**Kick-off: six-rotor agricultural spraying drone**

Contract spraying crews need a machine for small, wet or steep fields that a tractor can't enter. They own their drones, fly them all season and pay for every repair. We plan 1,000 a year. It is a middle-priced product: purchase price and repair bills count equally.

What it must do:
- Carry 16 litres of spray liquid, and put out at least 3 litres a minute.
- Fly on the packs that the crews already own: 12 cells, 44.4 V, 22 Ah, 5.5 kg, with a QS12 anti-spark plug. Packs are swapped at every refill.
- Take off at no more than 42 kg, everything aboard.
- Hover at full load for at least eight minutes on 80 % of a pack.
- Have at least twice its full weight in thrust, for gusts and quick stops.
- Steer by satellite position and heading. The heading needs two antennas at least 400 mm apart.

Handling:
- One person packs it for the road without tools. Packed, it goes between the wheel arches of a pickup, so no more than 1.3 m across.
- Tank, pump and nozzles stay at least 150 mm off the ground, out of mud and stubble.
- It survives a landing at twice its full weight, taken evenly on the landing gear.
- A broken propeller is the commonest repair. It is changed at the field's edge with hand keys, in ten minutes.

Environment: sun, dust, rain, fertiliser and pesticide mist, and a rinse with a hose every evening. Electronics that stand in the spray must meet IP65.

Processes and suppliers are open.

---

## What 39.6 kg asks of six rotors

I budget 18.1 kg for the empty machine. With 16 kg of liquid and a 5.5 kg battery it takes off at 39.6 kg, or 388 N: 65 N a rotor in hover, and at least 130 N at full thrust.

Six rotors in a hexagon stand as far from each other as from the centre. At 824 mm, 784 mm propellers leave 40 mm between tips. I estimate 65 N at 2,850 rpm, 142 N at 4,200 rpm and 5.1 kW in hover.

## Choices that shape the machine

| Question | Taken | Alternative | Why it loses |
|---|---|---|---|
| Propeller | 784 mm | 600 mm, shorter arms | Hover power rises by 784/600 = 1.31, so 9.2 minutes become 7.0 |
| Folding | sideways, 110° | downwards | Arm ends hang 625 − 495 = 130 mm off the ground, and the spray rods turn in under the tank |
| Arm lock | sprung cam lever | threaded collar | Several turns on each of six arms, with a thread in dust and residue |
| Speed controllers | under each motor | in the body | Three heavy leads cross each fold instead of two, and the controllers lose the rotor's wash |
| Battery | on the tank | inside the body | The cover comes off at every refill |

## Motor and propeller

Each motor draws 5,100/6 = 850 W in hover. At 85 % efficiency and 298 rad/s that is 2.4 N m, against 3.6 rated. Full thrust takes (4,200/2,850)² as much, 5.2 N m against 5.5 peak. A 100 rpm/V outrunner should do this without a reducer, but 5 % to spare on an estimate has to be measured. Its stack is 30 mm high, because a 20 mm one is rated 2.4 N m and would leave hover almost no thermal margin. I reckon the rating by the stack's length, 2.4 × 30/20 = 3.6. The longer motors add 1.6 kg, which is in the budget.

Two 6901 bearings, 35 mm apart, carry the shaft. A circlip under the lower one takes the lift, and a wave spring preloads the pair.

The blades fold, so that they lie back along a packed arm. A 60 g blade with its centre of mass near 180 mm pulls 0.06 × 0.18 × 440² = 2.1 kN at full speed. Its 10 mm steel sleeve is held at both ends, by the hub below and a bar above. Four M3 screws beside the bar release the whole propeller.

## Arms that fold and stay stiff

The arms are 35 × 32 mm carbon tube. The hose slot, 12 mm wide in the underside, is the weak section: 142 N × 640 mm on about 900 mm³ gives 100 MPa. The notch effect must still be worked out, against the tube maker's strength.

At the fold, full thrust bends the joint with 142 N × 0.442 m = 63 N m. The hinge has two pairs of ears 30 mm apart, so each pair takes 2.1 kN. Latch preload adds 0.7 kN. On a 5.94 mm pin that is 2.8 kN / 27.7 mm² = 101 MPa in shear.

Across the joint from the hinge, the cam presses on four disc springs with about 1,200 N. By levers about the hinge, the faces meet with 1,200 × 61/29 = 2.5 kN. Hover's 28.6 N m moves that force 11 mm off centre, inside the 21 mm half-height. Full thrust would move it 25 mm, so the ears must then carry the rest. Before friction, the lever needs at most 1,200 N × 3 mm / 95 mm = 38 N by hand. A spring clip holds it shut.

## Keeping spray out of the pods

Each controller sits in a cast housing on an aluminium floor. Metal lands carry the screws' clamping force, while a 2 mm sponge gasket inside them is squeezed to 1.3 mm. The roof is closed under the motor's bearings, and rubber grommets seal the leads. The body's shells only shed water, so the bare power board inside must be varnished after soldering, with its contacts masked; the varnish isn't in the model yet.

## Tank, spray gear and legs

The tank's main body measures about 20 litres outside, or 19 inside its 3 mm wall. It hangs from the legs, so its weight reaches the skids without passing through the centre plates.

A 5 l/min pump feeds six tips of 0.6 l/min at 3 bar, on four rods under the front and side arms. The rods turn in their mounts for aiming.

A landing at twice full weight puts 194 N on each leg. Ignoring the help of tank and crossbar, a 20 × 1.2 mm tube sees 194 N × 198 mm / 314 mm³ = 122 MPa at its upper socket. That is about half the 240 MPa yield of 6061-T6.

The crossbar ties the rear legs 190 mm up, in two moulded clamps whose lowest edge is 170 mm off the ground. At skid height it would catch stubble, which can tip the machine over with its propellers turning.

## Making 1,000 a year

| Pieces | Material | Process and what it asks |
|---|---|---|
| Canopy, lower shell | ASA | injection moulded; leaning walls, side holes drilled |
| Centre plates, hatch | phenolic laminate | routed flat; press nuts for threads |
| Root clamps, pod housings, bell caps, hubs, bars, levers | aluminium A380 | die-cast with draft; only working faces machined |
| Knuckles, pod clamps | aluminium 6061-T6 | extruded, sawn, milled |
| Motor bases, mast | aluminium 6061-T6 | turned |
| Motor shafts | stainless 420 | turned, hardened, ground |
| Hinge and latch pins, cam seats | stainless 304 | cold headed |
| Links, pod floors, shell straps | aluminium 5052-H32 | laser-cut |
| Blades, leg fittings, tank hangers, rod mounts, saddles | PA6-GF30 | injection moulded |
| Legs, skids, crossbar, rods | aluminium 6061-T6 tube | sawn, drilled |
| Tank | HDPE | rotation-moulded; fittings welded in |
| Filler cap | PP | moulded, thread turned |
| Collars, grommets, bungs | EPDM | compression moulded |
| Gaskets | sponge foam | die-cut |

Six arms turn 1,000 machines into 6,000 pods, which pays for casting dies. One tank per machine suits a cheap rotation mould. Motor kits, carbon tubes, bearings, pump, nozzles, connectors, fuses and radio units are bought.

## Current, wires and hoses

Six motors at their 58 A peak draw 348 A. The battery socket bears 250 A continuously and 500 A at peak; each arm plug bears 60 A. Leads and hose run inside the arms in loose coils, which give the slack that folding takes, an estimated 56 mm.

## Building and repairing it

1. Build each motor, pod and arm on the bench.
2. Lay the arms in their clamps on the lower plate, and bolt the top plate down.
3. Fit the lower shell, connect the plugs through the hatch opening, and close it.
4. Add legs, tank, spray gear, aerials and canopy. Propellers go on last.

The strainer unscrews from under the tank for rinsing. A controller is the slow repair: its leads are soldered, and run through the arm to the hatch.

## Check against the brief

| Target | Verdict |
|---|---|
| 16 litres | met, about 19 |
| 3 l/min | to be tested; tips rated 3.6 at 3 bar |
| Crews' battery | met for the plug, QS12; the pack's fit in the 176 mm wide tray is to be tested |
| 42 kg at take-off | not shown; 39.6 is a budget with 6 % to spare, so the pieces must be weighed |
| 8 minutes' hover | to be tested; 977 Wh × 0.8 / 5.1 kW = 9.2 |
| Twice its weight in thrust | to be tested; 6 × 142 / 388 = 2.2 on a fresh pack, less as its voltage falls |
| Antennas 400 mm apart | met, 474 |
| Packed width 1.3 m | met, about 1.14 |
| Packed by one person, no tools | met; hand levers |
| Liquid gear 150 mm up | met, 177 under the pump |
| Landing at twice full weight | to be tested; the tubes hold, the moulded sockets are unproven |
| Propeller in ten minutes | to be tested; four screws |
| IP65 in the spray | to be tested on the pods; pump, flow meter and GNSS puck need their makers' ratings |
| Sun, dust, fertiliser, pesticide | not shown; PC lenses, EPDM seals and bare castings need exposure tests |
| Middle price, repair bills | not costed; both sums are due before dies are ordered |

Trade-offs I accept, except where a test or a sum must come first:
- The motors hover at two thirds of their continuous rating, which is reckoned and not measured. A full tank's centre lies about 30 mm behind the machine's, so the rear ones work hardest. Heat is the first thing to test, since a burnt-out motor can drop 39.6 kg on someone. That test, the blade test, the fuse test and the test on five rotors hold up the machine's release.
- At full thrust the fold relies on its hinge ears, because latch preload alone can't keep the faces shut. The pin's bending and the ears' fatigue must be worked out before release.
- The motors' common supply has no fuse: one that blew would drop the machine. Pulling the battery plug isolates it, but a shorted arm could catch fire before that, so each arm has its own 80 A fuse on the power board, clear of the motor's 58 A peak. A short ahead of these fuses is left to the pack's own protection, which the packs' makers have yet to confirm. Whether an arm's fuse breaks the short-circuit current of a fresh pack has to be tested, and so has whether a full machine lands safely on five rotors.
- A burst to full thrust draws more than the socket's continuous 250 A. Its maker must say for how long, and the flight controller must hold to that.
- The arms fold one after another, all the same way round.
- Propellers must be balanced as complete units, which needs its own station.
- The blades are glass-filled nylon, and their bending at the neck under full thrust is still to be tested. By itself, about 71 N × 230 mm / 70 mm³ = 233 MPa would break them. How much of that the centrifugal pull relieves must be reckoned first, and the neck thickened if it is too little. A broken blade can hit someone, so they must pass behind a guard before the first flight.

design.py (build123d, millimetres) builds the pieces and their assembly, and ends with product, the parts list, where each made piece names the folder of its shop programs. Its other words: bodies: what moves as one, the first standing still; joins: how the copies of a body hold; joints: a tree, each at 0 in the pose drawn; stops: copies that meet at the end of a range; cables: drawn only; order: each copy with the way it comes from, and how far; show: about six seconds of the product at work; carries: the load of its use; yearly: how many are made in a year; spec: the ratings, loads, sizes and flows of such a product; drives: what moves each axis; tools: tool points with their payload; balances: it walks, flies, swims or balances; tolerances: datums, sizes and fits that matter, by piece. Part 1 of 4:

FILE: design.py
"""Six-rotor agricultural spraying drone with a 16 litre tank and arms that fold sideways."""
import functools
import math

from build123d import *


# ---- Layout. An arm's x runs outward, its y to the left; heights count from the arm's axis
ARMS = 6
ARM_Z = 625
ROTOR_R = 824
FOLD_R = 382
HUB_ANGLES = (90, 151, 35, 92, 147, 37)
BLADE_SWINGS = ((0, 0), (1, -1), (0, 0), (-2, 2), (2, -1), (5, -4))
TUBE_D, TUBE_BORE = 35, 32
TAP_DRILL = {3: 2.5, 4: 3.3, 5: 4.2, 6: 5}
PITCH = {3: 0.5, 4: 0.7, 5: 0.8, 6: 1}
CLEAR = {3: 3.4, 4: 4.5}
STANDOFF_HOLE = 4.2
NUT_HOLE, NUT_BODY, NUT_SHANK = {3: 4.2, 4: 6.4}, {3: (5.6, 1.5), 4: (8.7, 2)}, 1.5  # broaching nuts for laminate, type KF2
KNURL, PLUG_GRIP = 0.08, 0.02  # what nuts and inserts, and the plugs' noses, are drawn over their holes
GROMMET_HOLE, GROMMET_BORE, GROMMET_PANEL, GROMMET_FLANGE = 20, 16, 3, (23, 1.6)  # snap-in cable bush
BARB, BARB_PLAY, WIRE_SLIT = 0.4, 0.15, 0.8
SHEET_THIN, SHEET_THICK = 1.52, 3.04

# ---- Shells
WAIST = [(14, -199), (52, -164), (116, -127), (143, -58), (167, -38), (167, 38), (143, 58), (116, 127), (60, 159), (57, 174)]  # right half of the seam
NOSE_Y, TAIL_Y = WAIST[0][1], WAIST[-1][1]
SHELL_WALL, SHELL_LEAN, SHELL_CORNER, SHELL_EDGE = 2.5, 8, 9, 6
CROWN_Y = -10
CROWNS = ((62, 400, 800), (66, 400, 700), (71, 440, 680))  # each tier's height, and its radii across and along
TIERS = ([(108, -205), (116, -125), (139, -5), (88, 110), (50, 200)], [(62, -215), (76, -150), (105, 18), (64, 120), (40, 205)])
TIER_LEAN = 35
BELLY_DEPTH = 34
CHIN = ((-197, -15), (-163, -BELLY_DEPTH))  # the slope under the nose
LIP_HIGH, LIP_WIDE, LIP_PLAY = 2.5, 1.1, 0.2
PRY_SIDE, PRY_SLOT = WAIST[6:8], (12, 0.8)  # a notch in the seam to prise the canopy up
WINDOW_W, WINDOW_H = 54, 42
STRAP_PAD_W, STRAP_PITCH, STRAP_EYE = 18, 15, 15
INSERT_HOLE, INSERT_LONG = 4, 4
VENT_AT, VENT_HOLE = (37, 13), 4
SHELL_SCREWS = [(0, -118), (0, 108)]
TEE_SCREWS = [(x, 12) for x in (0, 68, -68)]
SOCKET_AT, SOCKET_CUT, SOCKET_SCREWS = (0, 134), (40, 20), 54  # the battery's plug comes up behind the battery
LEAD_HOLE_AT = (-72, -42)  # pump and flow meter leads
ELBOW_AT, ELBOW_HOLE = (-84, -14), 6.5
STICK_AT, STICK_HOLE = (80, -8), 4

# ---- Centre frame
PLATE_T, PLATE_GAP = 3, 44
PLATE_TOP = PLATE_GAP / 2 + PLATE_T
PLATE_EDGE = [(157, 33), (135, 54), (107, 120), (50, 153)]  # one quarter
PLATE_CORNER = 8
ROOT_FROM, ROOT_LONG, ROOT_WALL, ROOT_GAP = 82, 60, 2.5, 0.3
ROOT_BOLT_R, ROOT_BOLT_Y, ROOT_BOSS = (90, 112, 134), 23, 9.6
ROOT_PEG_R, ROOT_PEG, ROOT_PEG_HOLE = ROOT_BOLT_R[1], (5, 2.5), 5.1  # it enters the tube, and sets the arm's reach and roll
ROOT_PIPS, ROOT_PIP, ROOT_PIP_HOLE = [(r, 0) for r in ROOT_BOLT_R[::2]], (4, 2.5), 4.2  # they locate the clamp on its plate
HATCH_OPENING, HATCH_LAP, HATCH_TAB = 62, 5, (44, 78)  # to the opening's flats; the tabs' width and reach
HATCH_SCREWS = [(x, y) for x in (-14, 14) for y in (-71, 71)]
HATCH_TOP = PLATE_TOP + PLATE_T
WIRE_HOLE_R, COAX_HOLE_R = 58, 126
MODULE_ANGLES, MODULE_R = (30, 150, 210, 330), 88
COLLAR_R, COLLAR_DEEP, COLLAR_WALL = 169, 9, 3
COLLAR_HOLE_AT, COLLAR_HOLE = (19.5, 14), 3.5
POWER_BOARD_D, POWER_BOARD_LIFT, BOARD_T, BOARD_HOLE = 92, 8, 1.6, 3.2
POWER_POST_R, POWER_POST_ANGLES = 38, (30, 150, 270)
XT60, XT30 = (16, 15.5, 8.3), (12, 10, 5.2)  # AMASS XT60PW and XT30PW: long, wide, high
XT60_R, XT30_R, XT30_ANGLES, PLUG_LONG = 32, 35, (210, 330), 10
XT60_PINS, XT60_MOUTH, XT60_HOLE = 7.2, 15.9, 2.7  # pitch, from pins to mouth, hole
XT30_PINS, XT30_MOUTH, XT30_HOLE = 5, 14.6, 1.9
ARM_FUSE, ARM_FUSE_R = (11, 8, 6), 24.5  # long, wide, high; between the battery's posts and each arm socket
BATTERY_PADS, BATTERY_HOLE, BATTERY_POST = ((10, 6), (-10, 6)), 8.4, (14, 10)
LUG_W, LUG_T, LUG_BARREL = 13, 2.5, (9.5, 11, 27)  # tube lug for 4 AWG and M6; its barrel: across, from, to
CONTROLLER, MODULE, POWER_MODULE, RADIO = (46, 72, 15), (40, 32, 12), (46, 40, 14), (46, 46, 18)
END_MODULE_R, TAPE_T, DAMPER_T = 120, 1, 3

# ---- Fold, about the middle of its joint faces
SOCKET_BORE, SOCKET_DEEP, KNUCKLE_FLAT, LEAD_IN = 35.15, 56, 21, 0.5
INNER_LONG, INNER_D, OUTER_LONG, OUTER_D = 62, 42, 70, 44
HINGE_Y, EAR_R, EAR_T, EAR_GAP = 29, 7, 5.5, 1
HINGE_WASHER, HINGE_PLAY = (6.1, 14, 1.5), 0.08  # nylon, between each ear and its flange; the play on each side until the nut draws the fork shut
WASHER_SEAT = (15, 22.2, 6.35)  # milled in ears and flanges for the washers: wide, from y, cutter
HINGE_SPRING, HINGE_SPRINGS, HINGE_SPRING_GAP = (6.2, 12.5, 0.7, 1), 2, 1.5  # nested, they draw the fork shut and press the washers, whose 1.5 N m keeps a folded arm in
HINGE_HEAD, HINGE_KEY, HINGE_SHANK, HINGE_LONG = (10.5, 3), (4, 2.2), 41, 52
MOUTH_R = 2  # the harness slides over the bores' mouths
INNER_EAR_Z = KNUCKLE_FLAT - EAR_T
OUTER_EAR_Z = INNER_EAR_Z - EAR_GAP - EAR_T
FORK_SEAT_Z, EAR_SEAT_Z = (INNER_EAR_Z - EAR_GAP / 2 + side * (HINGE_WASHER[2] + HINGE_PLAY) / 2 for side in (1, -1))
FLANGE_Y, RIB_Y, EAR_RUN, EAR_BLEND = 14.5, 22.5, 32, 8
FOLD_ANGLE, HEEL_R, HEEL_OUT = 110, 4, 9
HEEL_PAD_Y, HEEL_PAD_Z = 19, 13.5  # two flats between the inner knuckle's flanges, on which the heels of the folded arm land
HEEL_X = (HEEL_R - HINGE_Y + HEEL_PAD_Y - HEEL_OUT * math.cos(math.radians(FOLD_ANGLE))) / math.sin(math.radians(FOLD_ANGLE))
CATCH_X, CATCH_Y, CATCH_T, CATCH_ROOT, CATCH_SPOT = 6.5, -41.5, 18, 3.5, (19.05, 0.5)
# The cam's seat slides on four disc springs, which give way 1.3 of their 1.6 mm. Less 0.2 of play and stretch that is 1200 N, and 900 N after 0.3 of wear
LATCH_SPRING, LATCH_SPRINGS, LATCH_SQUEEZE = (9.2, 18, 1, 1.4), 4, 1.3
LATCH_SPRING_GAP = LATCH_SPRING[3] - LATCH_SQUEEZE / LATCH_SPRINGS
STACK_X = CATCH_X - CATCH_SPOT[1]
SEAT_X = STACK_X + LATCH_SPRINGS * LATCH_SPRING_GAP
SEAT_W, SEAT_FLOOR, SEAT_HOLLOW, SEAT_HOLLOW_D, SEAT_CROWN, SEAT_PLAY = 19, 2, 1.7, 15.875, (12, 1.5), 0.2  # a square head, which the knuckle's side keeps from turning
SEAT_HOLE, SEAT_STEM, SEAT_FLOAT, SEAT_GROOVE = 9, 8.9, 1.1, (8, 1.1)  # groove for a DIN 6799 size 8 clip
ROUND_FROM, GROOVE_FROM, GROOVE_WIDE, GROOVE_D = 46, 60, 3, 41
LINK_PIVOT, LINK_EAR_R = (-54, -26), 8
CAM_R, CAM_THROW, CAM_PAST, CAM_STOCK, CAM_ARC, CAM_RUN_OUT = 7.5, 3, 15, 0.7, (32, 218), 6.35  # shut, the cam stands CAM_PAST degrees past the links' line
CAM_Y = -RIB_Y - SEAT_PLAY - SEAT_W / 2
CAM_AT = (SEAT_X + SEAT_FLOOR + CAM_R, CAM_Y)
CAM_ANGLE = math.atan2(CAM_Y - LINK_PIVOT[1], CAM_AT[0] - LINK_PIVOT[0]) - math.radians(CAM_PAST)
LEVER_PIVOT = (CAM_AT[0] + CAM_THROW * math.cos(CAM_ANGLE), CAM_Y + CAM_THROW * math.sin(CAM_ANGLE))  # the sprung seat sets the lever's pin a little further out
LEVER_PATH, LEVER_BEND = [(22, -36), (15, -46), (-26, -46), (-48, -65), (-69, -59)], 12
LEVER_T, LEVER_HIGH, LEVER_TIP, LEVER_HUB, LEVER_OPEN = 6, 18, 8, 12, 140
FINGER_X, FINGER_W, FINGER_BEAD = -14, 4.5, 8  # the bead snaps into the safety clip
CLIP_T, CLIP_W, CLIP_JAW = 0.4, 12, [(4.8, 0.2), (4.8, 6.6), (3.4, 8.3), (5.2, 11)]  # one jaw's middle line
FINGER_Y = -RIB_Y - CLIP_T - 1.65 - FINGER_BEAD / 2  # shut, it rests on the head of the clip's screw
LINK_W, LINK_EYE, LINK_BOW, LINK_TAIL, LINK_TAIL_R, LINK_OPEN, LINK_IN, LINK_PLAY = 9, 14, 4, 26, 3.5, 30, 2.55, 0.1
LEVER_FREE, LINK_FREE = 60, 2.3  # until the cam is free it turns in its seat, and swings the links inward
INNER_SCREW_X = LINK_PIVOT[0] + LINK_TAIL_R + 2.75  # its head stops the link's tail
OUTER_SCREW_X = 38
PIN_HOLE, PIN_D, PIN_HEAD, PIN_GROOVE, PIN_END = 6, 5.94, (9.5, 1.8), (5, 0.8), 2  # groove for a DIN 6799 size 5 clip
LATCH_GRIP = 2 * (KNUCKLE_FLAT + LINK_PLAY + SHEET_THICK) + 0.2
CAST_DRAFT, MOULD_DRAFT, BORE_DRAFT = 2, 1, 0.55

# ---- Pod, about the rotor's axis
TUBE_END = 14
CLAMP_FROM, CLAMP_TO, CLAMP_D, CLAMP_SLIT = -52, 36, 42, 2.4
CLAMP_BORE, CLAMP_CORE, KEY_SCREW_X = 35.1, 34, -4  # the tube stops on the step between the two; a screw on each side enters it and sets the rotor upright
DECK_W, DECK_FROM, DECK_Z = 59, 14.8, 19.5
WEB_Y, FOOT_W, FOOT_Z, FOOT_T, FOOT_FROM, FOOT_TO = 8, 36, -35, 5, -31, 18
PINCH_X, PINCH_Z = (-40, -15, 10), -25.5
SLOT_X, SLOT_W, SLOT_LONG = (-25, 17), 3.4, 18
WIRE_SLOT_X, WIRE_SLOT, FLOOR_SLOT = 25, (16, 25), (16, 19)
SEAL_GRIP, SEAL_FLANGE, SEAL_WELL = 0.3, (1.2, 2.2), (13, 3.2, 2)  # of the rubber in the floor's slot
LEAD_GRIP = 0.5  # what that rubber's holes are smaller than their leads
LENS_SCREW_X = 30
POD_FROM, POD_TO, POD_W, POD_CHAMFER, POD_CORNER, POD_WALL, POD_TOP = -84, 42, 60, 12, 6, 2.4, 40
FLOOR_TOP = DECK_Z + SHEET_THIN
GASKET_T, GASKET_GAP, GASKET_W, LAND_R = 2, 1.3, 2.8, 3.3  # closed-cell foam; a land round each screw stands on the floor, metal on metal
POD_RIM = FLOOR_TOP + GASKET_GAP
MOTOR_SCREWS = [(x, y) for x in (-16, 16) for y in (-25.5, 25.5)]
FLOOR_SCREWS = [(-77.5, -23.5), (-77.5, 23.5)]
POD_BOSS = 11
PANEL_HIGH, PANEL_INSET, PANEL_TO = 1.5, 2, -24  # the raised top behind the motor
WELL_Z, WELL_D, WELL_WALL = 33.3, 27, 2  # the roof is closed under the motor's bearings
RING_CORD, RING_SEAT = 1.5, (34.4, 1.15)  # O-ring 30 x 1.5 under the motor
PHASE_X, PHASE_PITCH, PHASE_HOLE, PHASE_SLOT = -28, 9, 6, 7
BULLET_D, BULLET_BODY, BULLET_SOCKET, BULLET_PIN = 3.5, 4.8, 7.5, 6
ESC_FROM, ESC_TO, ESC_W, ESC_WIDE, ESC_WING = -79, 37, 39, 52.5, (-71, -23)
ESC_SCREWS = [(-74, 0), (-26.5, -20.5), (-26.5, 20.5), (30, -15.5)]
ESC_POST = 4
ESC_Z = DECK_Z + ESC_POST
ESC_POWER_PADS, ESC_POWER_HOLE, ESC_PHASE_HOLE = ((22, 6), (22, -6)), 3, 2.5
ESC_SIGNAL_PAD, ESC_LAMP_PAD = (30, -3.5), (30, 5.5)
THERMAL_PAD, THERMAL_T = (-23, 14, 36), 3  # from, to, wide; thick as cut
LENS_D, LENS_LONG, LENS_WALL, LENS_SPIGOT, LENS_FLUTES = 41, 17, 2.2, 10, 8
LENS_FLAT = DECK_Z - 0.3
LAMP_BOARD_D, LAMP_SEAT, LAMP_PAD, POTTING_T = 29.6, 4, 3, 4
LAMP_CONNECTOR, LAMP_CONNECTOR_AT = (7, 22), (-22, 0, 8)

# ---- Motor
BELL_D, BAND_FROM, BAND_TO, RING_TOP, RING_SPIGOT = 88.6, 47, 74, 78, 86.2
STATOR_D, STATOR_BORE, STACK_FROM, STACK_HIGH, COIL_END, SLOTS = 81, 34, 48, 30, 2.5, 36
MAGNETS, AIR_GAP, MAGNET_T, MAGNET_W = 42, 0.4, 1.5, 5
BASE_D, BASE_TOP, BASE_SEAT_D, BASE_PILOT, BASE_FOOT, TOWER_TOP = 68, 45, 40, 30, 37.5, 79
BEARING_BORE, BEARING_D, BEARING_W, BEARING_RING, BEARING_BALL = 12, 24, 6, 15.8, 3.2  # bearing 6901, sealed, with C3 clearance
TOWER_BORE, BEARING_SEAT, LOWER_BEARING_Z = 21, BEARING_D - 0.01, 38
BEARING_SEAT_LIMITS = [-0.011, 0.01]  # 24 M7; the outer rings are pressed in with retaining compound, which holds them in a wide or hot seat
JOURNAL_D, JOURNAL_LIMITS = BEARING_BORE - 0.01, [-0.008, 0.002]  # the shaft slides in both inner rings, so that the spring preloads them
CAP_RIM, CAP_SHOULDER, CAP_CROWN, CAP_TOP, CAP_BOSS, CAP_WALL, CAP_UNDER = 76.5, 83.5, 86.5, 88, 32, 2.2, 81
CAP_FLAT_D, CAP_NOSE = 81, 15.4
VENTS, VENT_R, VENT_W, VENT_ARC = 18, 39.6, 2.4, 9
SHAFT_PRESS, SHAFT_HEAD, SHAFT_FOOT = 0.04, (14, 2), 34
PRELOAD_WASHER, PRELOAD_GAP = (12.8, 15.6, 0.2), 0.9
CIRCLIP_T, CIRCLIP_GROOVE = 1, (11.5, 1.1)  # groove to DIN 471
CIRCLIP_Z, NOSE_Z = LOWER_BEARING_Z - CIRCLIP_T, TOWER_TOP + PRELOAD_GAP  # the circlip carries the thrust; the spring lies under the cap's nose

# ---- Propeller, 784 mm with 229 mm pitch
PIVOT_R, HUB_W, HUB_T, HUB_GAP, HUB_POST, HUB_STOCK = 31, 24, 8.8, 0.5, 5.5, 0.4
HUB_WALL, HUB_BOSS, HUB_POCKET_FROM, HUB_POCKET_DEEP, HUB_DIMPLE = 2.8, 12.5, 11, 5, (11.5, 5)  # cored from below
HUB_SCREWS = [(x, y) for x in (-6.5, 6.5) for y in (-10.5, 10.5)]  # beside the bar, so that the propeller goes on and off as one
HUB_SEAT = HUB_T + HUB_STOCK
ROOT_T, ROOT_NECK, WASHER_T = 6, 14, 0.5
BLADE_SPRING, BLADE_SPRING_GAP = (10.2, 20, 0.5, 1.15), 0.85  # two in series, pressed 0.6 of their 1.3: 200 N on the blade's washers, 120 to 250 N over the tolerances
HUB_HIGH = HUB_T + 2 * WASHER_T + ROOT_T + 2 * BLADE_SPRING_GAP
BLADE_Z = CAP_TOP + HUB_T + WASHER_T + ROOT_T / 2
# A blade turns on a steel sleeve that is let into the hub. An M6 bolt clamps bar, sleeve and hub with 6 kN, so both ends bear the 2.1 kN of full speed
PIVOT_BORE, PIVOT_D, PIVOT_LONG, PIVOT_SEAT, BLADE_EYE = 6.1, 10, 10, 10.03, 10.15
PIVOT_FOOT = HUB_HIGH - PIVOT_LONG
BAR_W, BAR_T, BAR_EYE_T = 13, 4, 2.8
BLADE_STOP = 92
BLADE_ROWS = [  # radius, width ahead, width behind, thickness, angle
    (39, 10.5, 10.5, 5.4, 0), (49, 12, 12.5, 5.6, 2), (65, 15, 18.5, 5.6, 10), (87, 19, 27.5, 5.3, 17), (112, 22, 35.5, 5, 18), (138, 23, 37, 4.7, 15),
    (175, 22, 32, 4.4, 12), (225, 21, 25.5, 4, 9.5), (280, 19.5, 19.5, 3.4, 7.5), (330, 18, 14, 2.8, 6.5), (368, 16.5, 9.5, 2.2, 6), (392, 13, 3, 1.6, 5.5)]
BLADE_EDGE, BLADE_CAMBER = 0.8, 0.05  # the camber is a share of the width

# ---- Landing gear
LEG_D, LEG_WALL, LEG_FIT, LEG_SPLAY, LEG_Y = 20, 1.2, 20.12, 20, 55
SKID_X, SKID_Z, SKID_LONG, SLEEVE_D, SLEEVE_LONG = 322, 16, 496, 32, 170
SLEEVE_WALL = (SLEEVE_D - LEG_D) / 2 + 0.25
TEE_D, TEE_LONG, TEE_FLOOR, TEE_REACH, TEE_BOLT, BRACE_FLOOR, BRACE_REACH = 26.5, 40, 10, 42, 32, 19, 46
BRACE_BOLT = 37
BRACE_Z, BRACE_SLEEVE, BRACE_GRIP = 190, (-16, 36), 26  # the crossbar's height; its clamp's ends and bolt, counted from there up the leg
LEG_LONG = 604
LEG_RUN = (ARM_Z - PLATE_TOP - SKID_Z) / math.cos(math.radians(LEG_SPLAY))  # skid to plate, along the leg
LEG_TOP_X = SKID_X - LEG_RUN * math.sin(math.radians(LEG_SPLAY))
LEG_FLANGE, FLANGE_T, LEG_SOCKET_LONG, LEG_SOCKET_BOLT = (30, 48), 4, 42, 32
LEG_SCREWS = [(x, y) for x in (-8, 8) for y in (-19, 19)]
HANGER_HIGH, HANGER_BOLT, HANGER_W = 26, 16, 40
SCREW_PILOT = 2.8  # for 3.5 mm tapping screws

# ---- Tank: levels of height, half width, front, rear, front and rear corner
TANK_WALL, TANK_EDGE, TANK_BLEND = 3, 12, 4
TANK_LEVELS = [(255, 124, -162, 150, 12, 20), (352, 151, -180, 288, 30, 62), (436, 139, -152, 284, 22, 58)]
WING_LEVELS = [(270, 118, -90, 100, 10, 10), (336, 178, -111, 121, 30, 30), (358, 179, -112, 122, 30, 30)]
TANK_BOTTOM, TANK_PARTING, TANK_TOP, LEDGE_Z = TANK_LEVELS[0][0], TANK_LEVELS[1][0], TANK_LEVELS[2][0], WING_LEVELS[2][0]
TRAY_W, TRAY_DEEP, TRAY_TO, TRAY_LEAN = 176, 7, 150, 45
NECK_Y, NECK_D, NECK_HIGH, NECK_PITCH, NECK_MOUTH, NECK_HOLE, NECK_FLANGE = 216, 96, 22, 3, 82, 88, (106, 3)
SUMP_AT, SUMP_D, SUMP_DEEP, SUMP_HOLE = (-74, -112), (60, 46), 34, 20
BOSS_FLANGE, BOSS_D, BOSS_DEEP = (12, 1.5), 8, 10
HANGER_X, HANGER_PITCH = 163, 28
TRAY_BOSSES = [(x, y) for x in (-27, 27) for y in (-128, 138)]
ANCHOR_X, ANCHOR_Y, ANCHOR_PITCH, ANCHOR_W, ANCHOR_HIGH, ANCHOR_T = 116, 14, 56, 13, 9, 3.5
PUMP_FEET = [(x, y) for x in (-33, 33) for y in (-140, -72)]
PUMP_Z, PUMP_FRONT, PUMP_PORT = 210, -182, (40, -164, 194)
CAP_WALL_T, CAP_SKIRT, CAP_GRIPS, CAP_RELIEF, SEAL_T, SEAL_GAP = 2.4, 18, 12, 6, 3, 2.1  # the sponge seal gives 0.9 mm under about 100 N, or 2 N m at the cap
CAP_CORE, SEAL_SEAT, VALVE_HOLE = NECK_D - 1.08 * NECK_PITCH, 1.5, 6
RELIEF_R, RELIEF_HOLE, UMBRELLA_D = 6, 2, 18
STRAP_W, STRAP_T = 25, 2

# ---- Spray gear and aerials
ROD_X, ROD_D, ROD_WALL, ROD_FIT, ROD_LONG = -11, 16, 1, 16.1, 146
MOUNT_FLANGE, MOUNT_T, MOUNT_D, MOUNT_LONG, MOUNT_SCREW_Y = (36, 38), 3, 22, 44, 14.5
MOUNT_EAR, MOUNT_SLIT, MOUNT_BOLT = (17, 8), 1.2, (-13.6, -38)
NOZZLE_ARMS = {0: 190, 3: 285, 4: 225, 5: 195}  # arm: where its drip valve points
TWIN_ARMS, TWIN_DROP, TWIN_ANGLE = (0, 3), 14, 35
NOZZLE_Z = FOOT_Z - ROD_LONG
NOZZLE_LONG, NOZZLE_SCREW, INLET_R, INLET_ANGLE = 38, 8, 14.5, 65
HOSE_D, HOSE_SLOT, HOSE_IN, HOSE_OUT = 8, (31, 12), 200, ROTOR_R - 172  # the hose runs inside the arm between two slots
POWER_WIRE, PHASE_WIRE, SIGNAL_LEAD, THIN_LEAD, COAX, BATTERY_WIRE = 4.2, 3.6, 3, 2, 2.2, 11  # 12, 14 and 4 AWG silicone wire
BUNG_R, BUNG_T, BUNG_FLOOR, POWER_WAY, SIGNAL_WAY = (ROOT_FROM + 2, ROTOR_R - 50), 10, 4, (7, -6), (10.8, 3)
POST_R, MAST_R, MAST_ARM = 237, 256, 2
SADDLE_LONG, SADDLE_WALL, SADDLE_GAP, SADDLE_EAR, SADDLE_TOP, SADDLE_BOSS = 30, 3, 0.4, 24.5, 27, 27
SADDLE_INSERT, SADDLE_COLUMN = (8, 8), 15  # brass insert M6 x 8
MAST_LONG, MAST_FOOT, MAST_D, STUD_LONG = 60, (13, 22), 8, 8.5
PUCK = (62, 15)

BOTTOM = (Align.CENTER, Align.CENTER, Align.MIN)
TOP = (Align.CENTER, Align.CENTER, Align.MAX)


def tan(degrees):
    return math.tan(math.radians(degrees))


def polar(radius, degrees):
    return radius * math.cos(math.radians(degrees)), radius * math.sin(math.radians(degrees))


def mirrored(half):
    """A whole outline from its right half, which runs from front to rear."""
    return [*half, *((-x, y) for x, y in reversed(half))]


def facing(point, way):
    """A place whose z points that way."""
    return Plane(origin=point, z_dir=way).location


def turned(profile, rounded=(), radius=0.8):
    """A solid of revolution about z from (radius, z) corners, of which some may be rounded."""
    with BuildPart() as solid:
        with BuildSketch(Plane.XZ) as section:
            Polygon(*profile, align=None)
            if rounded:
                fillet([corner for corner in section.vertices() if any(math.dist((corner.X, corner.Y), point) < 1e-4 for point in rounded)], radius)
        revolve(axis=Axis.Z)
    return solid.part


def waisted(d, half, angle):
    """A cored hole that widens both ways from z = 0."""
    return turned([(0, -half), (d / 2 + half * tan(angle), -half), (d / 2, 0), (d / 2 + half * tan(angle), half), (0, half)])


def drafted(sketch, start, end, angle):
    """The sketch at height start, drawn in by the angle on its way to end."""
    with BuildPart() as solid:
        with BuildSketch(Plane.XY.offset(start)):
            add(sketch)
        extrude(amount=end - start, taper=angle)
    return solid.part


def drills(holes, deep):
    """Holes of (point, way out, diameter) in a wall."""
    return [facing(point, way) * Solid.make_cylinder(d / 2, 2 * deep, Plane.XY.offset(-deep)) for point, way, d in holes]


def oblong(long, wide, radius=0.0):
    with BuildSketch() as flat:
        RectangleRounded(long, wide, radius) if radius else Rectangle(long, wide)
    return flat.sketch


def slot(centres, wide, rotation=0):
    with BuildSketch() as flat:
        SlotCenterToCenter(centres, wide, rotation=rotation)
    return flat.sketch


def outline(points, radius=0.0, inset=0.0):
    with BuildSketch() as flat:
        Polygon(*points, align=None)
        if inset:
            offset(amount=-inset, kind=Kind.INTERSECTION)
        if radius:
            fillet(flat.vertices(), radius)
    return flat.sketch


def hull(circles):
    """The band round (x, y, radius) circles that are listed anticlockwise; a radius of 0 is a corner."""
    tangents = []
    for (ax, ay, ar), (bx, by, br) in zip(circles, [*circles[1:], circles[0]]):
        normal = math.atan2(by - ay, bx - ax) - math.acos((ar - br) / math.hypot(bx - ax, by - ay))
        nx, ny = math.cos(normal), math.sin(normal)
        tangents.append(((ax + ar * nx, ay + ar * ny), (bx + br * nx, by + br * ny), (-ny, nx)))
    with BuildSketch() as flat:
        with BuildLine():
            for (start, end, way), following in zip(tangents, [*tangents[1:], tangents[0]]):
                Line(start, end)
                if math.dist(end, following[0]) > 1e-6:
                    TangentArc(end, following[0], tangent=way)
        make_face()
    return flat.sketch


# ---- Shells


def shell_wall(inset, end):
    """The leaning wall over or under the seam, as a solid."""
    with BuildPart() as wall:
        add(drafted(outline(mirrored(WAIST), inset=inset), 0, end, SHELL_LEAN))
        fillet([edge for edge in wall.edges() if edge.bounding_box().size.Z > 1], SHELL_CORNER - inset)
    return wall.part


def crown(tier, inset):
    high, across, along = CROWNS[tier]
    with BuildPart() as dome:
        with BuildSketch(Plane.XZ):
            with Locations((0, high - across)):
                Circle(across - inset)
            with Locations((0, high - 110)):
                Rectangle(400, 120, align=(Align.CENTER, Align.MIN), mode=Mode.INTERSECT)
        revolve(axis=Axis((0, 0, high - along), (1, 0, 0)), revolution_arc=54)
    return Pos(0, CROWN_Y, 0) * dome.part.rotate(Axis((0, 0, high - along), (1, 0, 0)), -27)


@functools.cache
def canopy_body(inset):
    """The canopy as a solid: a crowned top in three tiers, inside a leaning wall."""
    with BuildPart() as body:
        add(crown(0, inset))
        for tier, edge in enumerate(TIERS, 1):
            foot = 25
            spread = (CROWNS[tier - 1][0] - 14 - foot) * tan(TIER_LEAN) - inset / math.cos(math.radians(TIER_LEAN))
            add(drafted(outline(mirrored(edge), inset=-spread), foot, CROWNS[-1][0] + 2, TIER_LEAN) & crown(tier, inset))
        add(shell_wall(inset, CROWNS[-1][0] + 3), mode=Mode.INTERSECT)
    return body.part


@functools.cache
def belly_body(inset):
    """The lower shell as a solid."""
    with BuildPart() as body:
        add(shell_wall(inset, inset - BELLY_DEPTH))
        fillet(body.edges().group_by(Axis.Z)[0], SHELL_EDGE - inset)
        (y0, z0), (y1, z1) = CHIN
        split(bisect_by=Plane((0, y0, z0), z_dir=(0, z0 - z1, y1 - y0)).offset(inset))
    return body.part


def strap_pads(side):
    """Upright pads at nose and tail, for the straps."""
    with BuildPart() as pads:
        for y, way in ((NOSE_Y, -1), (TAIL_Y, 1)):
            with BuildSketch(Plane.YZ):
                high = STRAP_PITCH / 2 + STRAP_EYE / 2 - 1
                Polygon((y + way * 0.3, 0), (y + way * 0.18, side * high), (y - way * (0.5 + high * tan(SHELL_LEAN)), side * high), (y - way * 0.5, 0), align=None)
            extrude(amount=STRAP_PAD_W / 2, both=True)
    return pads.part


def arm_windows():
    top = WINDOW_W / 2 - WINDOW_H / 2 * tan(MOULD_DRAFT)
    with BuildPart() as windows:
        for k in range(ARMS):
            with BuildSketch(Plane.YZ.rotated((0, 0, 60 * k)).offset(COLLAR_R - 14)) as window:
                Polygon(*mirrored([(top, -WINDOW_H / 2), (WINDOW_W / 2, 0), (top, WINDOW_H / 2)]), align=None)
                fillet([corner for corner in window.vertices() if abs(corner.Y) > 1], 4)
            extrude(amount=20)
    return windows.part


def strap_holes(side):
    return [((0, y + way * 0.24, side * STRAP_PITCH / 2), (0, way, 0)) for y, way in ((NOSE_Y, -1), (TAIL_Y, 1))]


def on_wall(edge, x=None, y=None, z=0.0):
    """The point on that side of the shell at x or y and z, and the way out, square to the leaning wall."""
    (ax, ay), (bx, by) = WAIST[edge], WAIST[edge + 1]
    share = (x - ax) / (bx - ax) if y is None else (y - ay) / (by - ay)
    way = Vector(by - ay, ax - bx, 0).normalized()
    return Vector(ax + share * (bx - ax), ay + share * (by - ay), z) - way * abs(z) * tan(SHELL_LEAN), (way + Vector(0, 0, math.copysign(tan(SHELL_LEAN), z))).normalized()


def flipped(spot):
    return tuple(Vector(-v.X, v.Y, v.Z) for v in spot)


VENT_SPOT = on_wall(0, x=VENT_AT[0], z=VENT_AT[1])
ELBOW_SPOT = flipped(on_wall(2, y=ELBOW_AT[0], z=ELBOW_AT[1]))
STICK_SPOTS = [on_wall(6, y=STICK_AT[0], z=STICK_AT[1]), flipped(on_wall(6, y=STICK_AT[0], z=STICK_AT[1]))]
CANOPY_HOLES = [*((*spot, INSERT_HOLE) for spot in strap_holes(1)), (*VENT_SPOT, VENT_HOLE)]
BELLY_HOLES = [*((*spot, INSERT_HOLE) for spot in strap_holes(-1)), (*ELBOW_SPOT, ELBOW_HOLE), *((*spot, STICK_HOLE) for spot in STICK_SPOTS)]


@functools.cache
def make_canopy(drilled=True):
    rebate = SHELL_WALL - LIP_WIDE - LIP_PLAY
    with BuildPart() as canopy:
        add(canopy_body(0))
        add(strap_pads(1))
        add(canopy_body(SHELL_WALL), mode=Mode.SUBTRACT)
        add(drafted(outline(mirrored(WAIST), SHELL_CORNER - rebate, rebate), -1, LIP_HIGH + LIP_PLAY, SHELL_LEAN / 2), mode=Mode.SUBTRACT)  # rebate for the lip
        add(arm_windows(), mode=Mode.SUBTRACT)
        if drilled:
            add(drills(CANOPY_HOLES, 7), mode=Mode.SUBTRACT)
    return canopy.part


def belly_openings():
    with BuildSketch() as openings:
        with GridLocations(2 * LEG_TOP_X + 2, 2 * LEG_Y, 2, 2):
            RectangleRounded(LEG_FLANGE[0] + 5, LEG_FLANGE[1] + 3, 5)
        with Locations(SOCKET_AT):
            RectangleRounded(SOCKET_CUT[0] + 0.6, SOCKET_CUT[1] + 0.6, 3)
        with Locations(LEAD_HOLE_AT):
            Circle(GROMMET_HOLE / 2)
    return openings.sketch


SOCKET_HOLES = [(SOCKET_AT[0] + side * SOCKET_SCREWS / 2, SOCKET_AT[1]) for side in (-1, 1)]
BELLY_SCREWS = [*SHELL_SCREWS, *TEE_SCREWS, *SOCKET_HOLES]


def seam_lip():
    """The lip that stands in the canopy's rebate."""
    inset = SHELL_WALL - LIP_WIDE
    with BuildPart() as lip:
        add(drafted(outline(mirrored(WAIST), SHELL_CORNER - inset, inset), -1, LIP_HIGH, SHELL_LEAN / 2))
        add(drafted(outline(mirrored(WAIST), SHELL_CORNER - SHELL_WALL, SHELL_WALL + 0.08), -1, LIP_HIGH, -MOULD_DRAFT), mode=Mode.SUBTRACT)
    return lip.part


@functools.cache
def make_lower_shell(drilled=True):
    floor = SHELL_WALL - BELLY_DEPTH
    with BuildPart() as shell:
        add(belly_body(0))
        add(strap_pads(-1))
        add(belly_body(SHELL_WALL), mode=Mode.SUBTRACT)
        front, rear = (Vector(corner) for corner in PRY_SIDE)
        with Locations(Plane((front + rear) / 2, x_dir=rear - front, z_dir=(0, 0, 1)).location):
            Box(PRY_SLOT[0], 2 * SHELL_WALL + 2, PRY_SLOT[1], align=TOP, mode=Mode.SUBTRACT)
        add(seam_lip())
        with Locations([(x, y, floor) for x, y in BELLY_SCREWS]):  # posts up to the plate
            Cone(4, 3.7, -PLATE_TOP - floor, align=BOTTOM)
            with Locations((0, 0, -SHELL_WALL)):
                Cone(CLEAR[3] / 2, CLEAR[3] / 2 + 0.15, BELLY_DEPTH - PLATE_TOP, align=BOTTOM, mode=Mode.SUBTRACT)
        with Locations((*LEAD_HOLE_AT, floor)):  # brings the floor to the grommet's thickness
            Cylinder(GROMMET_FLANGE[0] / 2 + 1, GROMMET_PANEL - SHELL_WALL, align=BOTTOM)
        add(drafted(belly_openings(), -BELLY_DEPTH - 1, -PLATE_TOP, -MOULD_DRAFT), mode=Mode.SUBTRACT)
        add(arm_windows(), mode=Mode.SUBTRACT)
        if drilled:
            add(drills(BELLY_HOLES, 7), mode=Mode.SUBTRACT)
    return shell.part


def make_shell_strap():
    with BuildPart() as strap:
        with BuildSketch() as flat:
            with GridLocations(STRAP_PITCH, 0, 2, 1):
                Circle(STRAP_EYE / 2 - 0.5)
            Rectangle(STRAP_PITCH, STRAP_EYE / 2)
            fillet(flat.vertices().filter_by_position(Axis.X, -4, 4), 1)
            with GridLocations(STRAP_PITCH, 0, 2, 1):
                Circle(CLEAR[3] / 2 + 0.1, mode=Mode.SUBTRACT)
        extrude(amount=SHEET_THIN)
    return strap.part


def make_arm_collar():
    """A rubber cup that grips the arm and fills its window; z runs along the arm."""
    with BuildPart() as collar:
        with BuildSketch():
            RectangleRounded(WINDOW_H + 0.4, WINDOW_W + 0.2, 4.2)
        extrude(amount=-COLLAR_DEEP)
        with BuildSketch(Plane.XY.offset(-COLLAR_WALL)):
            RectangleRounded(WINDOW_H - 2 * COLLAR_WALL, WINDOW_W - 2 * COLLAR_WALL, 2)
        extrude(amount=-COLLAR_DEEP, mode=Mode.SUBTRACT)
        with BuildSketch():
            Circle(TUBE_D / 2 - 0.4)
            with GridLocations(2 * COLLAR_HOLE_AT[1], 2 * COLLAR_HOLE_AT[0], 2, 2):
                Circle(COLLAR_HOLE / 2)  # for aerial leads
            for side in (1, -1):  # slits let them in from the bore, so that no plug has to pass
                Rectangle(2 * math.hypot(*COLLAR_HOLE_AT), WIRE_SLIT, rotation=side * math.degrees(math.atan2(*COLLAR_HOLE_AT)))
        extrude(amount=-COLLAR_WALL, mode=Mode.SUBTRACT)
    return collar.part


# ---- Centre frame


def round_arms(points):
    return [(x * math.cos(a) - y * math.sin(a), x * math.sin(a) + y * math.cos(a)) for a in (k * math.pi / 3 for k in range(ARMS)) for x, y in points]


ROOT_BOLTS = [(r, side * ROOT_BOLT_Y) for r in ROOT_BOLT_R for side in (-1, 1)]
POWER_POSTS = [polar(POWER_POST_R, angle) for angle in POWER_POST_ANGLES]
LEGS = [(side, y) for side in (1, -1) for y in (-LEG_Y, LEG_Y)]
LEG_NUTS = [(side * (LEG_TOP_X + x), leg_y + y) for side, leg_y in LEGS for x, y in LEG_SCREWS]
WIRE_HOLES = [*round_arms([(WIRE_HOLE_R, 0)]), *(polar(COAX_HOLE_R, angle) for angle in MODULE_ANGLES)]
HATCH_HOLES, DECK_HOLES = WIRE_HOLES[:ARMS], WIRE_HOLES[ARMS:]
PLATE_OUTLINE = mirrored([*((x, -y) for x, y in reversed(PLATE_EDGE)), *PLATE_EDGE])


def hatch_outline(flats):
    return outline([polar(flats / math.cos(math.radians(30)), 60 * k) for k in range(ARMS)], PLATE_CORNER)


def make_top_plate():
    with BuildPart() as plate:
        with BuildSketch():
            add(outline(PLATE_OUTLINE, PLATE_CORNER))
            add(hatch_outline(HATCH_OPENING), mode=Mode.SUBTRACT)
            for points, d in ((round_arms(ROOT_BOLTS), CLEAR[4]), (round_arms(ROOT_PIPS), ROOT_PIP_HOLE), (HATCH_SCREWS, NUT_HOLE[3]), (DECK_HOLES, GROMMET_HOLE)):
                with Locations(points):
                    Circle(d / 2, mode=Mode.SUBTRACT)
        extrude(amount=PLATE_T)
    return plate.part


def make_hatch():
    """It carries the flight controller, and lifts off the plugs, fuses and battery terminals."""
    with BuildPart() as hatch:
        with BuildSketch() as flat:
            RegularPolygon(HATCH_OPENING + HATCH_LAP, ARMS, major_radius=False)
            Rectangle(HATCH_TAB[0], 2 * HATCH_TAB[1])
            fillet(flat.vertices(), PLATE_CORNER / 2)
            for points, d in ((HATCH_SCREWS, CLEAR[3]), (HATCH_HOLES, GROMMET_HOLE)):
                with Locations(points):
                    Circle(d / 2, mode=Mode.SUBTRACT)
        extrude(amount=PLATE_T)
    return hatch.part


def make_lower_plate():
    with BuildPart() as plate:
        with BuildSketch():
            add(outline(PLATE_OUTLINE, PLATE_CORNER))
            for points, d in ((round_arms(ROOT_BOLTS) + LEG_NUTS, NUT_HOLE[4]), (BELLY_SCREWS, NUT_HOLE[3]), (round_arms(ROOT_PIPS), ROOT_PIP_HOLE), (POWER_POSTS, CLEAR[3]), ([LEAD_HOLE_AT], GROMMET_HOLE)):
                with Locations(points):
                    Circle(d / 2, mode=Mode.SUBTRACT)
            with Locations(SOCKET_AT):
                RectangleRounded(SOCKET_CUT[0] + 2, SOCKET_CUT[1] + 2, 4, mode=Mode.SUBTRACT)
        extrude(amount=PLATE_T)
    return plate.part


def make_root_clamp():
    """Half of the saddle that holds an arm between the plates."""
    high = PLATE_GAP / 2 - ROOT_GAP
    with BuildPart() as clamp:
        with Locations(Pos(ROOT_FROM, 0, 0) * Rot(0, 90, 0)):
            Cylinder(TUBE_D / 2 + ROOT_WALL, ROOT_LONG, align=BOTTOM)
        with Locations((ROOT_FROM + ROOT_LONG / 2, 0)):
            add(drafted(oblong(ROOT_LONG, 2 * TUBE_D), ROOT_GAP, PLATE_GAP / 2, CAST_DRAFT), mode=Mode.INTERSECT)
        with Locations([(r, 0, ROOT_GAP) for r in ROOT_BOLT_R]):  # ribs from boss to boss carry the plate
            add(drafted(oblong(3.6, 2 * ROOT_BOLT_Y), 0, high, CAST_DRAFT))
        with Locations([(x, y, ROOT_GAP) for x, y in ROOT_BOLTS]):
            Cone(ROOT_BOSS / 2 + high * tan(1), ROOT_BOSS / 2, high, align=BOTTOM)
            Cone(CLEAR[4] / 2 + high * tan(1), CLEAR[4] / 2, high, align=BOTTOM, mode=Mode.SUBTRACT)
        with Locations(Pos(ROOT_FROM, 0, 0) * Rot(0, 90, 0)):
            Cylinder(TUBE_D / 2, ROOT_LONG, align=BOTTOM, mode=Mode.SUBTRACT)
        (peg, long), (pip, proud), wall = ROOT_PEG, ROOT_PIP, TUBE_D / 2 + 1
        with Locations((ROOT_PEG_R, 0, TUBE_D / 2)):
            add(turned([(0, -long), (peg / 2 - LEAD_IN, -long), (peg / 2 - 0.05, LEAD_IN - long), (peg / 2 + 0.02, 1), (0, 1)]))
        with Locations(ROOT_PIPS):
            top = PLATE_GAP / 2 + proud
            add(turned([(0, wall), (pip / 2 + 0.15, wall), (pip / 2 - 0.05, top - LEAD_IN), (pip / 2 - LEAD_IN, top), (0, top)]))
    return clamp.part


def make_power_board():
    with BuildPart() as board:
        with BuildSketch():
            Circle(POWER_BOARD_D / 2)
            pins = round_arms([(XT60_R + XT60[0] - XT60_MOUTH, side * XT60_PINS / 2) for side in (-1, 1)])
            small_pins = [Rot(0, 0, angle) * Pos(XT30_R + XT30[0] - XT30_MOUTH, side * XT30_PINS / 2) for angle in XT30_ANGLES for side in (-1, 1)]
            for points, d in ((POWER_POSTS, BOARD_HOLE), (BATTERY_PADS, BATTERY_HOLE), (pins, XT60_HOLE), (small_pins, XT30_HOLE)):
                with Locations(*points):
                    Circle(d / 2, mode=Mode.SUBTRACT)
        extrude(amount=BOARD_T)
    return board.part


# ---- Fold


def knuckle_section(d, ribs):
    """The extruded section, in y and z: a ring with flats, and ribs of (y from, y to, z from, z to)."""
    with BuildSketch() as section:
        Circle(d / 2)
        for y0, y1, z0, z1 in ribs:
            Polygon((y0, z0), (y1, z0), (y1, z1), (y0, z1), align=None)
        Rectangle(100, 2 * KNUCKLE_FLAT, mode=Mode.INTERSECT)
        Circle(TUBE_BORE / 2, mode=Mode.SUBTRACT)
    return section.sketch


def inner_section():
    flanges = [(LINK_PIVOT[1] - LINK_EAR_R - 0.5, HINGE_Y + EAR_R + 0.5, z, z + EAR_T) for z in (INNER_EAR_Z, -KNUCKLE_FLAT)]
    return knuckle_section(INNER_D - 0.02, [*flanges, (-RIB_Y, -10, -CLIP_W / 2, CLIP_W / 2), (10, HEEL_PAD_Y, -HEEL_PAD_Z, HEEL_PAD_Z)])


def outer_section():
    ears = [(10, HINGE_Y + HEEL_OUT + HEEL_R + 0.5, z, z + EAR_T) for z in (OUTER_EAR_Z, -OUTER_EAR_Z - EAR_T)]
    return knuckle_section(OUTER_D, [*ears, (CATCH_Y, -10, -CATCH_T / 2, CATCH_T / 2)])


def inner_plan():
    """The outline of the inner knuckle's two flanges."""
    with BuildSketch() as plan:
        Polygon((-INNER_LONG, -FLANGE_Y), (0, -FLANGE_Y), (0, FLANGE_Y), (-INNER_LONG, FLANGE_Y), align=None)
        add(hull([(-EAR_RUN, FLANGE_Y, 0), (EAR_R, FLANGE_Y, 0), (0, HINGE_Y, EAR_R)]))
        add(hull([(-INNER_LONG, -FLANGE_Y, 0), (*LINK_PIVOT, LINK_EAR_R), (-EAR_RUN + 4, -FLANGE_Y, 0)]))
        fillet([v for v in plan.vertices() if -EAR_RUN - 1 < v.X < -EAR_RUN + 5], EAR_BLEND)
    return plan.sketch


def outer_plan():
    """The outline of the outer knuckle's ears and catch."""
    with BuildSketch() as plan:
        back = HEEL_X - HEEL_R
        Polygon((back, CATCH_Y - 1), (CATCH_X, CATCH_Y - 1), (CATCH_X, -RIB_Y), (OUTER_LONG, -RIB_Y), (OUTER_LONG, RIB_Y), (back, RIB_Y), align=None)
        add(hull([(back, RIB_Y, 0), (EAR_RUN, RIB_Y, 0), (7, HINGE_Y + HEEL_OUT - 3, HEEL_R + 3), (HEEL_X, HINGE_Y + HEEL_OUT, HEEL_R)]))
        fillet([v for v in plan.vertices() if abs(v.X - EAR_RUN) < 0.1], EAR_BLEND)
        fillet([v for v in plan.vertices() if abs(v.X - CATCH_X) + abs(v.Y + RIB_Y) < 0.1], CATCH_ROOT)
    return plan.sketch


def tube_socket(long):
    """The bore for a bonded tube, along z from the joint face."""
    r = SOCKET_BORE / 2
    return turned([(0, long - SOCKET_DEEP), (r, long - SOCKET_DEEP), (r, long - LEAD_IN), (r + LEAD_IN, long), (0, long)])


def bore_mouth():
    """What rounds the bore's edge at the joint face, along z."""
    r = TUBE_BORE / 2
    return turned([(0, -1), (r + MOUTH_R + 1, -1), (r + MOUTH_R + 1, 0), (r, 0), (r, MOUTH_R + 1), (0, MOUTH_R + 1)], [(r, 0)], MOUTH_R)


def washer_seats(z, facing_out):
    """What is milled away for the hinge's two washers, down to that height over and under the axis."""
    wide, start, cutter = WASHER_SEAT
    middle = z + (cutter if facing_out else -cutter) / 2
    with BuildPart() as seats:
        with BuildSketch(Plane.YZ):
            for side in (1, -1):
                SlotCenterPoint((start + HINGE_Y, side * middle), (start, side * middle), cutter)
        extrude(amount=wide / 2, both=True)
    return seats.part


def make_inner_knuckle():
    with BuildPart() as knuckle:
        with BuildSketch(Plane.YZ.offset(-INNER_LONG)):
            add(inner_section())
        extrude(amount=INNER_LONG + EAR_R)
        for side in (1, -1):
            with BuildSketch(Plane.XY.offset(side * INNER_EAR_Z)):
                Rectangle(200, 100)
                add(inner_plan(), mode=Mode.SUBTRACT)
            extrude(amount=side * EAR_T, mode=Mode.SUBTRACT)
        with Locations((0, RIB_Y, 0)):  # joint face
            Box(20, 80, 60, align=(Align.MIN, Align.MAX, Align.CENTER), mode=Mode.SUBTRACT)
        with Locations(Rot(0, -90, 0)):
            add([tube_socket(INNER_LONG), bore_mouth()], mode=Mode.SUBTRACT)
        add(washer_seats(FORK_SEAT_Z, facing_out=False), mode=Mode.SUBTRACT)
        with Locations((0, HINGE_Y), LINK_PIVOT):
            Cylinder(PIN_HOLE / 2, 60, mode=Mode.SUBTRACT)
        with Locations(Pos(FINGER_X, 0, 0) * Rot(90, 0, 0)):
            Cylinder(3 / 2, RIB_Y, align=BOTTOM, mode=Mode.SUBTRACT)  # M3
        with Locations((INNER_SCREW_X, 0)):
            Cylinder(3 / 2, 60, mode=Mode.SUBTRACT)  # M3
    return knuckle.part


def make_outer_knuckle():
    with BuildPart() as knuckle:
        with BuildSketch(Plane.YZ.offset(OUTER_LONG)):
            add(outer_section())
        extrude(amount=HEEL_X - HEEL_R - OUTER_LONG)
        with BuildSketch():
            add(outer_plan())
        extrude(amount=30, both=True, mode=Mode.INTERSECT)
        with Locations((0, RIB_Y, 0)):  # joint face
            Box(20, 80, 60, align=(Align.MAX, Align.MAX, Align.CENTER), mode=Mode.SUBTRACT)
        with Locations(Rot(0, 90, 0)):
            add([tube_socket(OUTER_LONG), bore_mouth()], mode=Mode.SUBTRACT)
            r, groove = OUTER_D / 2, GROOVE_D / 2
            add(turned([(r, ROUND_FROM), (40, ROUND_FROM), (40, OUTER_LONG), (r, OUTER_LONG), (r, GROOVE_FROM + GROOVE_WIDE), (groove, GROOVE_FROM + GROOVE_WIDE), (groove, GROOVE_FROM), (r, GROOVE_FROM)]), mode=Mode.SUBTRACT)
        add(washer_seats(EAR_SEAT_Z, facing_out=True), mode=Mode.SUBTRACT)
        with Locations((0, HINGE_Y)):
            Cylinder(PIN_HOLE / 2, 60, mode=Mode.SUBTRACT)
        with Locations((OUTER_SCREW_X, 0)):
            Cylinder(3 / 2, 60, mode=Mode.SUBTRACT)  # M3
        with Locations(Pos(0, CAM_Y, 0) * Rot(0, 90, 0)):
            Cylinder(SEAT_HOLE / 2, CATCH_X, align=BOTTOM, mode=Mode.SUBTRACT)
            with Locations((0, 0, STACK_X)):
                Cylinder(CATCH_SPOT[0] / 2, OUTER_LONG, align=BOTTOM, mode=Mode.SUBTRACT)
    return knuckle.part

def make_latch_link():
    """The tail meets a screw's head when the link has swung out."""
    tail = Vector(LINK_PIVOT) + Vector(polar(LINK_TAIL, 90 + LINK_OPEN))
    middle = (Vector(LINK_PIVOT) + Vector(LEVER_PIVOT)) / 2 + Vector(0, LINK_BOW)
    with BuildPart() as link:
        with BuildSketch() as flat:
            SlotArc(Edge.make_three_point_arc(LINK_PIVOT, middle, LEVER_PIVOT), LINK_W)
            add(hull([(*LINK_PIVOT, LINK_TAIL_R), (tail.X, tail.Y, LINK_TAIL_R)]))
            with Locations(LINK_PIVOT, LEVER_PIVOT):
                Circle(LINK_EYE / 2)
            fillet([v for v in flat.vertices() if sum(e.geom_type == GeomType.CIRCLE and abs(e.radius - LINK_EYE / 2) < 0.01 for e in flat.edges() if e.distance_to(v) < 1e-4) == 1], 2)
            with Locations(LINK_PIVOT, LEVER_PIVOT):
                Circle(PIN_HOLE / 2, mode=Mode.SUBTRACT)
        extrude(amount=SHEET_THICK)
    return link.part


def seat_profile(grooved=True):
    """Stem and head as they are headed; the springs bear on z = 0."""
    r, (groove, wide), grip, high = SEAT_STEM / 2, SEAT_GROOVE, SEAT_X + SEAT_FLOAT, SEAT_FLOOR + SEAT_HOLLOW
    end = -grip - wide - PIN_END
    notch = [(r, -grip - wide), (groove / 2, -grip - wide), (groove / 2, -grip), (r, -grip)]
    return [(0, end), (r - LEAD_IN, end), (r, end + LEAD_IN), *notch * grooved, (r, 0), (0.6 * SEAT_W, 0), (0.6 * SEAT_W, high - SEAT_CROWN[1]), (SEAT_CROWN[0] / 2, high), (0, high)]


def make_cam_seat():
    """A steel saddle that takes the cam over its whole height, at 95 MPa; its lips rise 38 degrees, so the cam cannot roll out"""
    with BuildPart() as seat:
        add(turned(seat_profile()))
        Box(SEAT_W, SEAT_W, 60, mode=Mode.INTERSECT)
        with Locations(Pos(0, 0, SEAT_FLOOR + SEAT_HOLLOW_D / 2) * Rot(0, 90, 0)):
            Cylinder(SEAT_HOLLOW_D / 2, 2 * SEAT_W, mode=Mode.SUBTRACT)
    return seat.part


def make_latch_lever(machined=True):
    with BuildPart() as lever:
        with BuildSketch(mode=Mode.PRIVATE) as plan:
            with BuildLine():
                FilletPolyline(*LEVER_PATH, radius=LEVER_BEND)
                offset(amount=LEVER_T / 2)
            make_face()
            with Locations(CAM_AT):
                Circle(CAM_R + CAM_STOCK)
            add(hull([(FINGER_X, LEVER_PATH[1][1], FINGER_W / 2), (FINGER_X, FINGER_Y, FINGER_W / 2)]))
            with Locations((FINGER_X, FINGER_Y)):
                Circle(FINGER_BEAD / 2)
        for side in (1, -1):
            add(drafted(plan.sketch, 0, side * LEVER_HIGH / 2, CAST_DRAFT))
        tip, knee = LEVER_PATH[-1][0] - LEVER_T, FINGER_X - LEVER_T
        for side in (1, -1):  # the handle tapers from the finger on
            with BuildSketch(Plane.XZ):
                Polygon((tip, side * LEVER_TIP / 2), (knee, side * LEVER_HIGH / 2), (tip, side * LEVER_HIGH / 2), align=None)
            extrude(amount=100, both=True, mode=Mode.SUBTRACT)
        with Locations(LEVER_PIVOT):
            r, end = LEVER_HUB / 2 - 0.2, LEVER_HUB / 2 - 0.2 - KNUCKLE_FLAT * tan(1.2)
            add(turned([(0, -KNUCKLE_FLAT), (end, -KNUCKLE_FLAT), (r, 0), (end, KNUCKLE_FLAT), (0, KNUCKLE_FLAT)]))
            add(Solid.make_cylinder(PIN_HOLE / 2, 60, Plane.XY.offset(-30)) if machined else waisted(PIN_HOLE - 1.3, KNUCKLE_FLAT, 1.2), mode=Mode.SUBTRACT)
        if machined:  # the cam's track is a true cylinder, without draft or parting ridge
            with BuildSketch():
                SlotArc(Edge.make_three_point_arc(*(Vector(CAM_AT) + Vector(polar(CAM_R + CAM_RUN_OUT / 2, angle)) for angle in (CAM_ARC[0], sum(CAM_ARC) / 2, CAM_ARC[1]))), CAM_RUN_OUT)
            extrude(amount=KNUCKLE_FLAT, both=True, mode=Mode.SUBTRACT)
    return lever.part


def pin_profile(grip, grooved=True):
    r, (head, high), (groove, wide) = PIN_D / 2, PIN_HEAD, PIN_GROOVE
    end = -grip - wide - PIN_END
    notch = [(r, -grip - wide), (groove / 2, -grip - wide), (groove / 2, -grip), (r, -grip)]
    return [(0, end), (r - LEAD_IN, end), (r, end + LEAD_IN), *notch * grooved, (r, 0), (head / 2, 0), (head / 2, high - 0.5), (head / 2 - 0.5, high), (0, high)]


def hinge_pin_profile(rolled=True):
    """A plain shank through all four ears, and M6 for the lock nut."""
    (head, high), blank, run_out = HINGE_HEAD, (6 - 0.65 * PITCH[6]) / 2, -HINGE_SHANK - PITCH[6]
    r = 6 / 2 if rolled else blank
    return [(0, -HINGE_LONG), (r - LEAD_IN, -HINGE_LONG), (r, LEAD_IN - HINGE_LONG), *[(r, run_out), (blank, run_out)] * rolled, (blank, -HINGE_SHANK), (PIN_D / 2, -HINGE_SHANK), (PIN_D / 2, 0),
            (head / 2, 0), (head / 2, high - 1), (head / 2 - 1.5, high), (0, high)]


def make_hinge_pin():
    with BuildPart() as pin:
        add(turned(hinge_pin_profile()))
        with BuildSketch(Plane.XY.offset(HINGE_HEAD[1])):
            RegularPolygon(HINGE_KEY[0] / 2, 6, major_radius=False)
        extrude(amount=-HINGE_KEY[1], mode=Mode.SUBTRACT)
    return pin.part


def make_latch_pin():
    return turned(pin_profile(LATCH_GRIP))


# ---- Pod


def clamp_section():
    """The extruded section, in y and z."""
    with BuildSketch() as section:
        Circle(CLAMP_D / 2)
        for wide, z0, z1 in ((DECK_W, DECK_FROM, DECK_Z), (2 * WEB_Y, FOOT_Z, 0), (FOOT_W, FOOT_Z, FOOT_Z + FOOT_T)):
            with Locations((0, z0)):
                Rectangle(wide, z1 - z0, align=(Align.CENTER, Align.MIN))
        with Locations((0, DECK_Z)):
            Rectangle(DECK_W, 10, align=(Align.CENTER, Align.MIN), mode=Mode.SUBTRACT)
        Circle(CLAMP_CORE / 2, mode=Mode.SUBTRACT)
    return section.sketch


MOUNT_SCREWS = [(ROD_X, side * MOUNT_SCREW_Y) for side in (-1, 1)]


def make_pod_clamp():
    with BuildPart() as clamp:
        with BuildSketch(Plane.YZ.offset(CLAMP_FROM)):
            add(clamp_section())
        extrude(amount=CLAMP_TO - CLAMP_FROM)
        with Locations(Rot(0, 90, 0)):
            r = CLAMP_BORE / 2
            add(turned([(0, CLAMP_FROM), (r + LEAD_IN, CLAMP_FROM), (r, CLAMP_FROM + LEAD_IN), (r, TUBE_END), (0, TUBE_END)]), mode=Mode.SUBTRACT)
        Box(200, CLAMP_SLIT, 50, align=TOP, mode=Mode.SUBTRACT)
        with Locations((FOOT_TO, 0, -CLAMP_D / 2)):
            Box(40, 50, 30, align=(Align.MIN, Align.CENTER, Align.MAX), mode=Mode.SUBTRACT)
        with Locations((FOOT_FROM, 0, FOOT_Z + FOOT_T + 0.1)):
            Box(40, 50, 30, align=(Align.MAX, Align.CENTER, Align.MAX), mode=Mode.SUBTRACT)
        with BuildSketch(Plane.XZ):
            with Locations([(x, 0) for x in SLOT_X]):
                SlotOverall(SLOT_LONG, SLOT_W, rotation=90)
        extrude(amount=CLAMP_D, both=True, mode=Mode.SUBTRACT)
        with BuildSketch():
            with Locations((WIRE_SLOT_X, 0)):
                RectangleRounded(*WIRE_SLOT, 3.5)
            with Locations(MOTOR_SCREWS):
                Circle(CLEAR[4] / 2)
        extrude(amount=DECK_Z, mode=Mode.SUBTRACT)
        with Locations([Pos(x, 0, PINCH_Z) * Rot(-90, 0, 0) for x in PINCH_X]):
            Cylinder(CLEAR[4] / 2, WEB_Y, align=BOTTOM, mode=Mode.SUBTRACT)
            Cylinder(4 / 2, WEB_Y, align=TOP, mode=Mode.SUBTRACT)  # M4
        with Locations([Pos(x, 0, 0) * Rot(90, 0, 0) for x in (KEY_SCREW_X, LENS_SCREW_X)]):
            Cylinder(3 / 2, 2 * CLAMP_D, mode=Mode.SUBTRACT)  # M3
        with Locations([(x, y, FOOT_Z) for x, y in MOUNT_SCREWS]):
            Cylinder(3 / 2, FOOT_T, align=BOTTOM, mode=Mode.SUBTRACT)  # M3
    return clamp.part


def pod_outline(inset=0.0):
    half = POD_W / 2
    corners = [(POD_FROM, -half), (POD_TO - POD_CHAMFER, -half), (POD_TO, POD_CHAMFER - half), (POD_TO, half - POD_CHAMFER), (POD_TO - POD_CHAMFER, half), (POD_FROM, half)]
    return outline(corners, POD_CORNER - inset, inset)


PHASE_PADS = [(PHASE_X, k * PHASE_PITCH) for k in (-1, 0, 1)]
FLOOR_SCREW_DEEP, FLOOR_HOLE_DEEP = 9.5, 14


def screw_pads(r):
    """A pad of that radius round each screw, run out through the wall."""
    with BuildSketch() as pads:
        for x, y in MOTOR_SCREWS:
            add(hull([(x, y, r), (x, 2 * y, r)]))
        for x, y in FLOOR_SCREWS:
            with Locations((x - 6, y + math.copysign(6, y))):
                RectangleRounded(12 + 2 * r, 12 + 2 * r, r)
    return pads.sketch


def pod_room(grow=0.0):
    """The inside of the housing at its rim, less the screw bosses."""
    with BuildSketch() as room:
        add(pod_outline(POD_WALL + grow))
        add(screw_pads(POD_BOSS / 2 + grow), mode=Mode.SUBTRACT)
    return room.sketch
